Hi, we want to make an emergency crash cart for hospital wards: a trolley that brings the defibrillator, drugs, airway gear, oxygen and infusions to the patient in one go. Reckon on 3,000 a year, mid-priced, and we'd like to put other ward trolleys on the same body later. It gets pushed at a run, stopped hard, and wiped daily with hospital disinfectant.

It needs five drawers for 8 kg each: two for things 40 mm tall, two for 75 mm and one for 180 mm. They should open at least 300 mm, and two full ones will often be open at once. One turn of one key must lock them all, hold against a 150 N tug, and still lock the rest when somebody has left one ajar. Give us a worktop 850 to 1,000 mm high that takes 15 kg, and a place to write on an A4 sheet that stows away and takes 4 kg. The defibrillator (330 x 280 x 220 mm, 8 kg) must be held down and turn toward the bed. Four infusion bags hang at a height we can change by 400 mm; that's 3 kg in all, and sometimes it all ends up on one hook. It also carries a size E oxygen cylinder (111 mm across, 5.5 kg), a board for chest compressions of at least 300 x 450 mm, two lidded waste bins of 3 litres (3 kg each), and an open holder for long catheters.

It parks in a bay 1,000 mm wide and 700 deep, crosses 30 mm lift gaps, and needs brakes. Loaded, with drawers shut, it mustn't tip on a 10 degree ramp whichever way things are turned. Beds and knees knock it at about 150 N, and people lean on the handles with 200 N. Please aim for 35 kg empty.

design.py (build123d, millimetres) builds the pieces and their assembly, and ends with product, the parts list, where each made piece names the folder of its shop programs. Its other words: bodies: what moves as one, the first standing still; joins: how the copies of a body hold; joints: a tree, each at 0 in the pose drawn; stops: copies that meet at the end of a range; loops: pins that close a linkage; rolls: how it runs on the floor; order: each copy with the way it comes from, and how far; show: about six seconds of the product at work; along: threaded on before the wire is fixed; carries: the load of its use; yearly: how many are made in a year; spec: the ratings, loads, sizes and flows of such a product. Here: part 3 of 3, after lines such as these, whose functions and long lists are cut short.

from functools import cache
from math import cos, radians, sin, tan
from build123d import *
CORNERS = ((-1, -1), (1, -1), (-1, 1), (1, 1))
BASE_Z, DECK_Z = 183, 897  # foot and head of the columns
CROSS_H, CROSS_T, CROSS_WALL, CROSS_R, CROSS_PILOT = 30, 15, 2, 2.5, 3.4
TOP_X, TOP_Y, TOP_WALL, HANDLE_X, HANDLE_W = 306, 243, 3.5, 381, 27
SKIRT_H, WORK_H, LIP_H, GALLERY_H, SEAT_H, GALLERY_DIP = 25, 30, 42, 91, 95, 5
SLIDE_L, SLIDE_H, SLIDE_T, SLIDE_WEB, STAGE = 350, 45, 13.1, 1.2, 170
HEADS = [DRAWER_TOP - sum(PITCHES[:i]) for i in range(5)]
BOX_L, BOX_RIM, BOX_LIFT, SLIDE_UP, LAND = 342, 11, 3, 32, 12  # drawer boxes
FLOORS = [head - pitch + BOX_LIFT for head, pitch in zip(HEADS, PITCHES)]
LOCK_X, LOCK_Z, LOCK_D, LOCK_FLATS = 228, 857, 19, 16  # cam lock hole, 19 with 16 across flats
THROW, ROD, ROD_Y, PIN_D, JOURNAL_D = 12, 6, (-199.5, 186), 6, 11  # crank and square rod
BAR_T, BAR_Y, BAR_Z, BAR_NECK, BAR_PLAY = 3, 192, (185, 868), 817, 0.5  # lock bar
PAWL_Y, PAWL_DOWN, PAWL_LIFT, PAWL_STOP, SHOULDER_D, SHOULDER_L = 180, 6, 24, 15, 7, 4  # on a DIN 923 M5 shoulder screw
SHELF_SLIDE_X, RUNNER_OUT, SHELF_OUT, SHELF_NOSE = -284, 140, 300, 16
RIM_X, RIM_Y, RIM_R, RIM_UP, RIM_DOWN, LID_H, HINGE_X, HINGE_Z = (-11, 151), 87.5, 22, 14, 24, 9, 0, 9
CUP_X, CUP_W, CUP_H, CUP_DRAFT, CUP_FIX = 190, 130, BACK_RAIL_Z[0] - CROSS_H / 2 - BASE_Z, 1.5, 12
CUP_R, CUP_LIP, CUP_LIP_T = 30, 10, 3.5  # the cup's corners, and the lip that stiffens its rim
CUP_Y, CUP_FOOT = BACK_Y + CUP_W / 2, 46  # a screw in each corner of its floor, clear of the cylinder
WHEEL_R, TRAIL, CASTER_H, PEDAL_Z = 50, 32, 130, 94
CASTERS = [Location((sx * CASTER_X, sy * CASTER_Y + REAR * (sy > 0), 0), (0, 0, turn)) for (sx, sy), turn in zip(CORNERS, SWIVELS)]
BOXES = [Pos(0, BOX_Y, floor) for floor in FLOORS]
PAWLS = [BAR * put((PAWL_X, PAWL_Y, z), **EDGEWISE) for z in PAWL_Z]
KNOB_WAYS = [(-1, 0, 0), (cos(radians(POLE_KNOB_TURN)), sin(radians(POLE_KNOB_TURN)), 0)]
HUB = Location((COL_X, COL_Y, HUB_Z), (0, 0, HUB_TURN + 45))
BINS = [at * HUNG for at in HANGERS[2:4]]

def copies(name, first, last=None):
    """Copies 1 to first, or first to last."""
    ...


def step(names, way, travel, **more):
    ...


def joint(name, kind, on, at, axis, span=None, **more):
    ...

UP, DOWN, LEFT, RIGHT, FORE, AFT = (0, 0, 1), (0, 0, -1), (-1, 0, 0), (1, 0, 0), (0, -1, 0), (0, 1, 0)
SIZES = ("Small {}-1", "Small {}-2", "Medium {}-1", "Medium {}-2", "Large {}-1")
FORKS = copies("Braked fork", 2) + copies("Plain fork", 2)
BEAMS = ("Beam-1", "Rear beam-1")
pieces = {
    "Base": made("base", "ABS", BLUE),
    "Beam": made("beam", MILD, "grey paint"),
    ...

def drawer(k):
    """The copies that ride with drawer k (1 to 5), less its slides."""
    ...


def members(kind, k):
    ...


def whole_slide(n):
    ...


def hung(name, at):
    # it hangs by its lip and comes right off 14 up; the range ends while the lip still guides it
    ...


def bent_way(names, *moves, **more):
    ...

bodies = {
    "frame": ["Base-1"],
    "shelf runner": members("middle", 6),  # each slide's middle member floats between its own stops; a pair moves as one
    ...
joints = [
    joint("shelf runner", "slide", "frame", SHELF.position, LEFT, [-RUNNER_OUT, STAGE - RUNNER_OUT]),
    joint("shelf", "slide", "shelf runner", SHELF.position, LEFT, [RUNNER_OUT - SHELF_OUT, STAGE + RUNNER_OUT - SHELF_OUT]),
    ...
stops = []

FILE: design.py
joins = [
    *[[f"Tie-{t}", beam, "weld"] for t in (1, 2) for beam in BEAMS],  # MIG fillets
    *[[f"Caster bush-{k}", BEAMS[k > 2], "weld"] for k in range(1, 5)],  # a flush weld on top; the fillet below stops short of the bolt's hole
    *[[f"Weld nut-{k}", "Deck-1", "weld"] for k in (1, 2)],  # projection welds
    ["Spigot-1", "Deck-1", "weld"], ["Pole socket-1", "Deck-1", "weld"], ["Pole stop-1", "Pole-1", "weld"],  # TIG fillets
    *[[f"Screw cover-{k}", "Fascia-1", "snap"] for k in (1, 2)],
    ["Key ring-1", "Key bow-2", "linked"],
    *[[f"Strap-{k}", "Tray-1", "sew"] for k in range(1, 5)],  # sewn to itself round the tray's lip
    *[[f"Strap-{k}", f"Buckle-{(k + 1) // 2}", "tie"] for k in range(1, 5)],  # wound round the bar of the ladder lock, which sets its length
    *[[f"Knob-{k}", f"Knob screw-{k}", "overmould"] for k in (1, 2)],
    ["Collar-1", "Collar nut-1", "overmould"],
    ["CPR board-1", "Base-1", "rests"],
    ["Cylinder strap-1", "Cylinder saddle-1", "tie"],  # threaded through both slots and closed on itself
]
order = [
    step("Beam-1", UP, 100), step(copies("Tie", 2), AFT, 100), step("Rear beam-1", AFT, 100), step(copies("Caster bush", 4), DOWN, 80),
    step("Base-1", UP, 100), step(copies("Spacer", 8), UP, 50), step(copies("Column", 4), UP, 100), step(copies("Foot bolt", 8), DOWN, 80),
]
for k, (at, (sx, sy)) in enumerate(zip(CASTERS, CORNERS), 1):
    pedal = [f"Pedal-{k}"] * (sy < 0)
    bodies |= {f"swivel {k}": [FORKS[k - 1]], f"wheel {k}": [f"Wheel-{k}"]}
    axle = (at * Pos(0, 1)).position - at.position
    joints += [joint(f"swivel {k}", "hinge", "frame", at.position, UP), joint(f"wheel {k}", "hinge", f"swivel {k}", (at * Pos(TRAIL, 0, WHEEL_R)).position, axle)]
    if pedal:
        bodies[f"brake {k}"] = pedal
        joints += [joint(f"brake {k}", "hinge", f"swivel {k}", (at * Pos(TRAIL, 0, PEDAL_Z)).position, axle, [0, 7], holds_by=[*pedal, FORKS[k - 1]])]
        stops += [{"joint": f"brake {k}", "at": 7, "between": [*pedal, f"Wheel-{k}"]}]
    order += [step([f"Caster stem-{k}", FORKS[k - 1], f"Wheel-{k}", *pedal], DOWN, 60),
              step(f"Carrier-{k}", UP, 750), bent_way(copies("Carrier screw", 3 * k - 2, 3 * k), (-30 * sx, 0, 0), (0, 0, 700))]
for n in range(1, 11):
    inward = RIGHT if n % 2 else LEFT
    order += [step(whole_slide(n), FORE, 400), bent_way(copies("Slide screw", 2 * n - 1, 2 * n), 30 * Vector(inward), (0, 0, 720)),
              step(copies("Slide nut", 2 * n - 1, 2 * n), -Vector(inward), 100)]
walls = {"Left": [step("Side rail-1", RIGHT, 40), step(copies("Rail screw", 3), LEFT, 40)], "Right": [],
         "Back": [step(copies("Back rail", 2), AFT, 40), step(copies("Rail screw", 4, 11), FORE, 40)]}
for panel, way, first, last in (("Left", LEFT, 1, 2), ("Right", RIGHT, 3, 4)):
    screws, washers, nuts = [copies(f"Hanger {kind}", 2 * first - 1, 2 * last) for kind in ("screw", "washer", "nut")]
    walls[panel] += [step(copies("Hanger", first, last), way, 40), step(screws, way, 40), step(washers, -Vector(way), 40), step(nuts, -Vector(way), 40)]
for panel, steps in walls.items():
    order += [{"group": f"{panel} wall", "steps": [step(f"{panel} panel-1", UP, 50), *steps]}, step(f"@{panel} wall", UP, 750)]
shelf_out = {name: [x, 0, 0] for body, x in (("shelf", SHELF_OUT - 2 * STAGE), ("shelf runner", RUNNER_OUT - STAGE)) for name in bodies[body]}

order += [
    {"group": "deck", "steps": [
        step("Deck-1", UP, 50), step(["Spigot-1", "Pole socket-1"], UP, 100), step(copies("Weld nut", 2), FORE, 60),
        step("Pole-1", DOWN, 600), step("Pole stop-1", DOWN, 50),  # from below, as the ring can't pass the socket; it is welded on the pole beforehand, not here
        step(whole_slide(11), DOWN, 80), bent_way(copies("Slide screw", 21, 22), (0, 30, 0), (0, 0, -80)), step(copies("Slide nut", 21, 22), FORE, 60),
        step(whole_slide(12), DOWN, 80), bent_way(copies("Slide screw", 23, 24), (0, -30, 0), (0, 0, -80)), step(copies("Slide nut", 23, 24), AFT, 60),
        step("Shelf-1", LEFT, 400), step(copies("Shelf screw", 2), FORE, 80), step(copies("Shelf screw", 3, 4), AFT, 80),
        bent_way(copies("Shelf nut", 2), (0, 15, 0), (0, 0, -60)), bent_way(copies("Shelf nut", 3, 4), (0, -15, 0), (0, 0, -60)),
        step("Crank-1", AFT, 70), step("Lock rod-1", FORE, 450), step(copies("Guide", 2), AFT, 60), step("Lock bar-1", AFT, 90),
        step(copies("Guide washer", 2), AFT, 60), step(copies("Guide screw", 2), AFT, 60), bent_way(copies("Guide nut", 2), (0, -20, 0), (0, 0, -60)),
        step(copies("Stop screw", 5), RIGHT, 60), step(copies("Pawl", 5), LEFT, 30), step(copies("Pawl screw", 5), LEFT, 30)]},
    step("@deck", UP, 750), step(copies("Deck bolt", 8), UP, 250), step("Top-1", UP, 250),
    bent_way(copies("Top screw", 6), (0, 0, -100), (0, -420, 0), aside=shelf_out),
]
for k in range(5, 0, -1):
    d, box_screws = drawer(k), copies("Box screw", 4 * k - 3, 4 * k)
    bodies[f"drawer {k}"] = [d["box"], d["front"], d["pull"], d["window"], *d["screws"], *d["long"], *d["short"], *box_screws, *members("inner", k)]
    bodies[f"runner {k}"] = members("middle", k)
    first = {"after": {"spare key": 60}} if k == 1 else {}
    joints += [joint(name, "slide", on, BOXES[k - 1].position, FORE, [0, STAGE], **first) for name, on in ((f"runner {k}", "frame"), (f"drawer {k}", f"runner {k}"))]
    bodies[f"pawl {k}"] = [f"Pawl-{k}"]
    joints += [joint(f"pawl {k}", "hinge", "lock bar", PAWLS[k - 1].position, LEFT, [0, PAWL_LIFT])]
    stops += [{"joint": f"pawl {k}", "at": at, "between": [f"Pawl-{k}", f"Stop screw-{k}"]} for at in (0, PAWL_LIFT)]
    joins += [[d["window"], d["pull"], "snap"], *[[divider, d["box"], "rests"] for divider in d["long"] + d["short"]]]
    over = HEADS[k - 1] + 8 - FLOORS[k - 1] - SLIDE_UP
    order += [{"group": f"drawer {k}", "steps": [
        step(d["box"], UP, 50), step(d["front"], FORE, 50), step(d["pull"], FORE, 50), step(d["window"], FORE, 30),
        bent_way(d["screws"], (0, 30, 0), (0, 0, 250)), step(d["short"], UP, 250), step(d["long"], UP, 250)]},
        step(f"@drawer {k}", FORE, 450),
        *[bent_way(box_screws[i:i + 2], (x, 0, 0), (0, 0, over), (0, -400, 0)) for i, x in ((0, 20), (2, -20))]]
order += [
    {"group": "fascia", "steps": [step("Fascia-1", UP, 50), step(["Lock body-1", "Lock plug-1", *copies("Key blade", 2), *copies("Key bow", 2), "Key ring-1"], FORE, 70), step("Lock nut-1", AFT, 70)]},
    step("@fascia", FORE, 80), step(copies("Fascia screw", 2), FORE, 100), step(copies("Screw cover", 2), FORE, 60), step(copies("Sleeve", 2), UP, 150),
    {"group": "tray", "steps": [
        step("Tray-1", UP, 50), step("Post-1", DOWN, 80), step("Tray screw-1", AFT, 180), step(copies("Buckle", 2), UP, 50), {"put": copies("Strap", 4), "in_place": "threaded"}]},
    step("@tray", UP, 150),
    {"group": "collar", "steps": [step("Collar nut-1", UP, 50), step("Collar-1", KNOB_WAYS[1], 50)]}, step("@collar", UP, 200),
    {"group": "pole head", "steps": [
        step("Hub-1", UP, 50), step(copies("Hook pair", 2), UP, 50), step("Hub cap-1", UP, 80), step(copies("Hub screw", 4), DOWN, 80)]},
    step("@pole head", UP, 100), step("Hub screw-5", (HUB * Pos(0, 1)).position - HUB.position, 60), bent_way(["Side holder-1"], (0, 0, 20), (-400, 0, 0)),
    step(["Board band-1", "Cylinder saddle-1", "Cylinder cup-1"], AFT, 150),
    bent_way(copies("Cup screw", 4), (0, 0, CUP_H + CROSS_H), (0, 200, 0)), step(copies("Rail screw", 12, 17), AFT, 200),
    {"put": ["Cylinder strap-1"], "in_place": "threaded"}, bent_way(["CPR board-1"], (0, 0, CUP_H + CROSS_H + 2), (0, 80, 0)),
]
for k in (1, 2):
    bodies |= {f"bin {k}": [f"Bin-{k}", f"Bin rim-{k}", f"Hinge rod-{k}"], f"lid {k}": [f"Bin lid-{k}"]}
    joints += [hung(f"bin {k}", BINS[k - 1]), joint(f"lid {k}", "hinge", f"bin {k}", (BINS[k - 1] * Pos(HINGE_X, 0, HINGE_Z)).position, FORE, [0, 94], holds_by="hand")]
    stops += [{"joint": f"lid {k}", "at": at, "between": [f"Bin lid-{k}", other]} for at, other in ((0, f"Bin rim-{k}"), (94, "Right panel-1"))]
    joins += [[f"Bin rim-{k}", f"Bin-{k}", "snap"], [f"Hinge rod-{k}", f"Bin rim-{k}", "press"]]
    # knob and collar are moulded round their steel parts, not pushed onto them
    order += [{"group": f"knob {k}", "steps": [step(f"Knob screw-{k}", UP, 50), step(f"Knob-{k}", KNOB_WAYS[k - 1], 50)]}, step(f"@knob {k}", KNOB_WAYS[k - 1], 80),
              bent_way([f"Bin-{k}"], (0, 0, 20), (200, 0, 0)),
              {"group": f"lid {k}", "steps": [step(f"Bin rim-{k}", UP, 50), step(f"Bin lid-{k}", UP, 50), step(f"Hinge rod-{k}", FORE, 200)]},
              bent_way([f"@lid {k}"], (0, 0, 30), (200, 0, 0))]

product = {
    "name": "Emergency crash cart", "yearly": 3000, "pieces": pieces, "bodies": bodies, "joins": joins, "joints": joints, "stops": stops, "order": order,
    "rolls": {"along": RIGHT, "wheels": [[f"wheel {k}", f"Wheel-{k}"] for k in range(1, 5)]},
    "loops": [{"between": ["lock bar", "key"], "type": "slot", "at": [LOCK_X, BAR_Y, LOCK_Z + THROW], "axis": AFT, "along": RIGHT}],
    # like other crash carts it has no drawer interlock: the fascia forbids opening more than two full drawers; by estimate three are safe and a fourth brings it to the point of tipping
    "carries": [*[{"on": [size.format("box")], "newtons": 100} for size in SIZES], {"on": ["Tray-1"], "newtons": 100}, {"on": ["Shelf-1"], "newtons": 50},
                {"on": ["Top-1"], "newtons": 200}, {"on": copies("Hook pair", 2), "newtons": 40}, {"on": ["Cylinder cup-1"], "newtons": 55}],
    "spec": {"grams": 34000,
             "work": [{"drive": "key", "by": "finger", "out": "lock bar", "travel": THROW, "newtons": 10}],
             "loads": [{"on": "Top-1", "newtons": 200, "way": RIGHT, "at": [-HANDLE_X, 0, DECK_Z + WORK_H / 2]},
                       {"on": "Top-1", "newtons": 250, "way": DOWN, "at": [HANDLE_X - HANDLE_W / 2, 0, DECK_Z + WORK_H]},
                       {"on": "Pull-3", "newtons": 200, "way": FORE},
                       {"on": "Cylinder cup-1", "newtons": 200, "way": RIGHT, "at": [CUP_X - CUP_W / 2 - CUP_LIP, CUP_Y + CUP_W / 4, BASE_Z + CUP_H]},
                       {"on": "Hub-1", "newtons": 50, "way": FORE}]},
    "show": [{"move": {"tray knob": 360, "pole knob": 360}, "seconds": 0.6},
             {"move": {"runner 3": STAGE, "drawer 3": STAGE, "tray": -60, "pole": 120, "lid 1": 80}, "seconds": 1.5},
             {"move": {"runner 3": 0, "drawer 3": 0, "shelf runner": -RUNNER_OUT, "shelf": RUNNER_OUT - SHELF_OUT, "lid 1": 0}, "seconds": 1.2},
             {"move": {"runner 2": STAGE, "drawer 2": STAGE, "tray": 0, "pole": 0}, "seconds": 1.2},
             {"move": {"runner 2": 0, "drawer 2": 0, "shelf runner": 0, "shelf": 0}, "seconds": 1},
             {"move": {"key": -90, "tray knob": 0, "pole knob": 0}, "seconds": 0.8},
             {"move": {"key": 0}, "seconds": 0.5}],
}
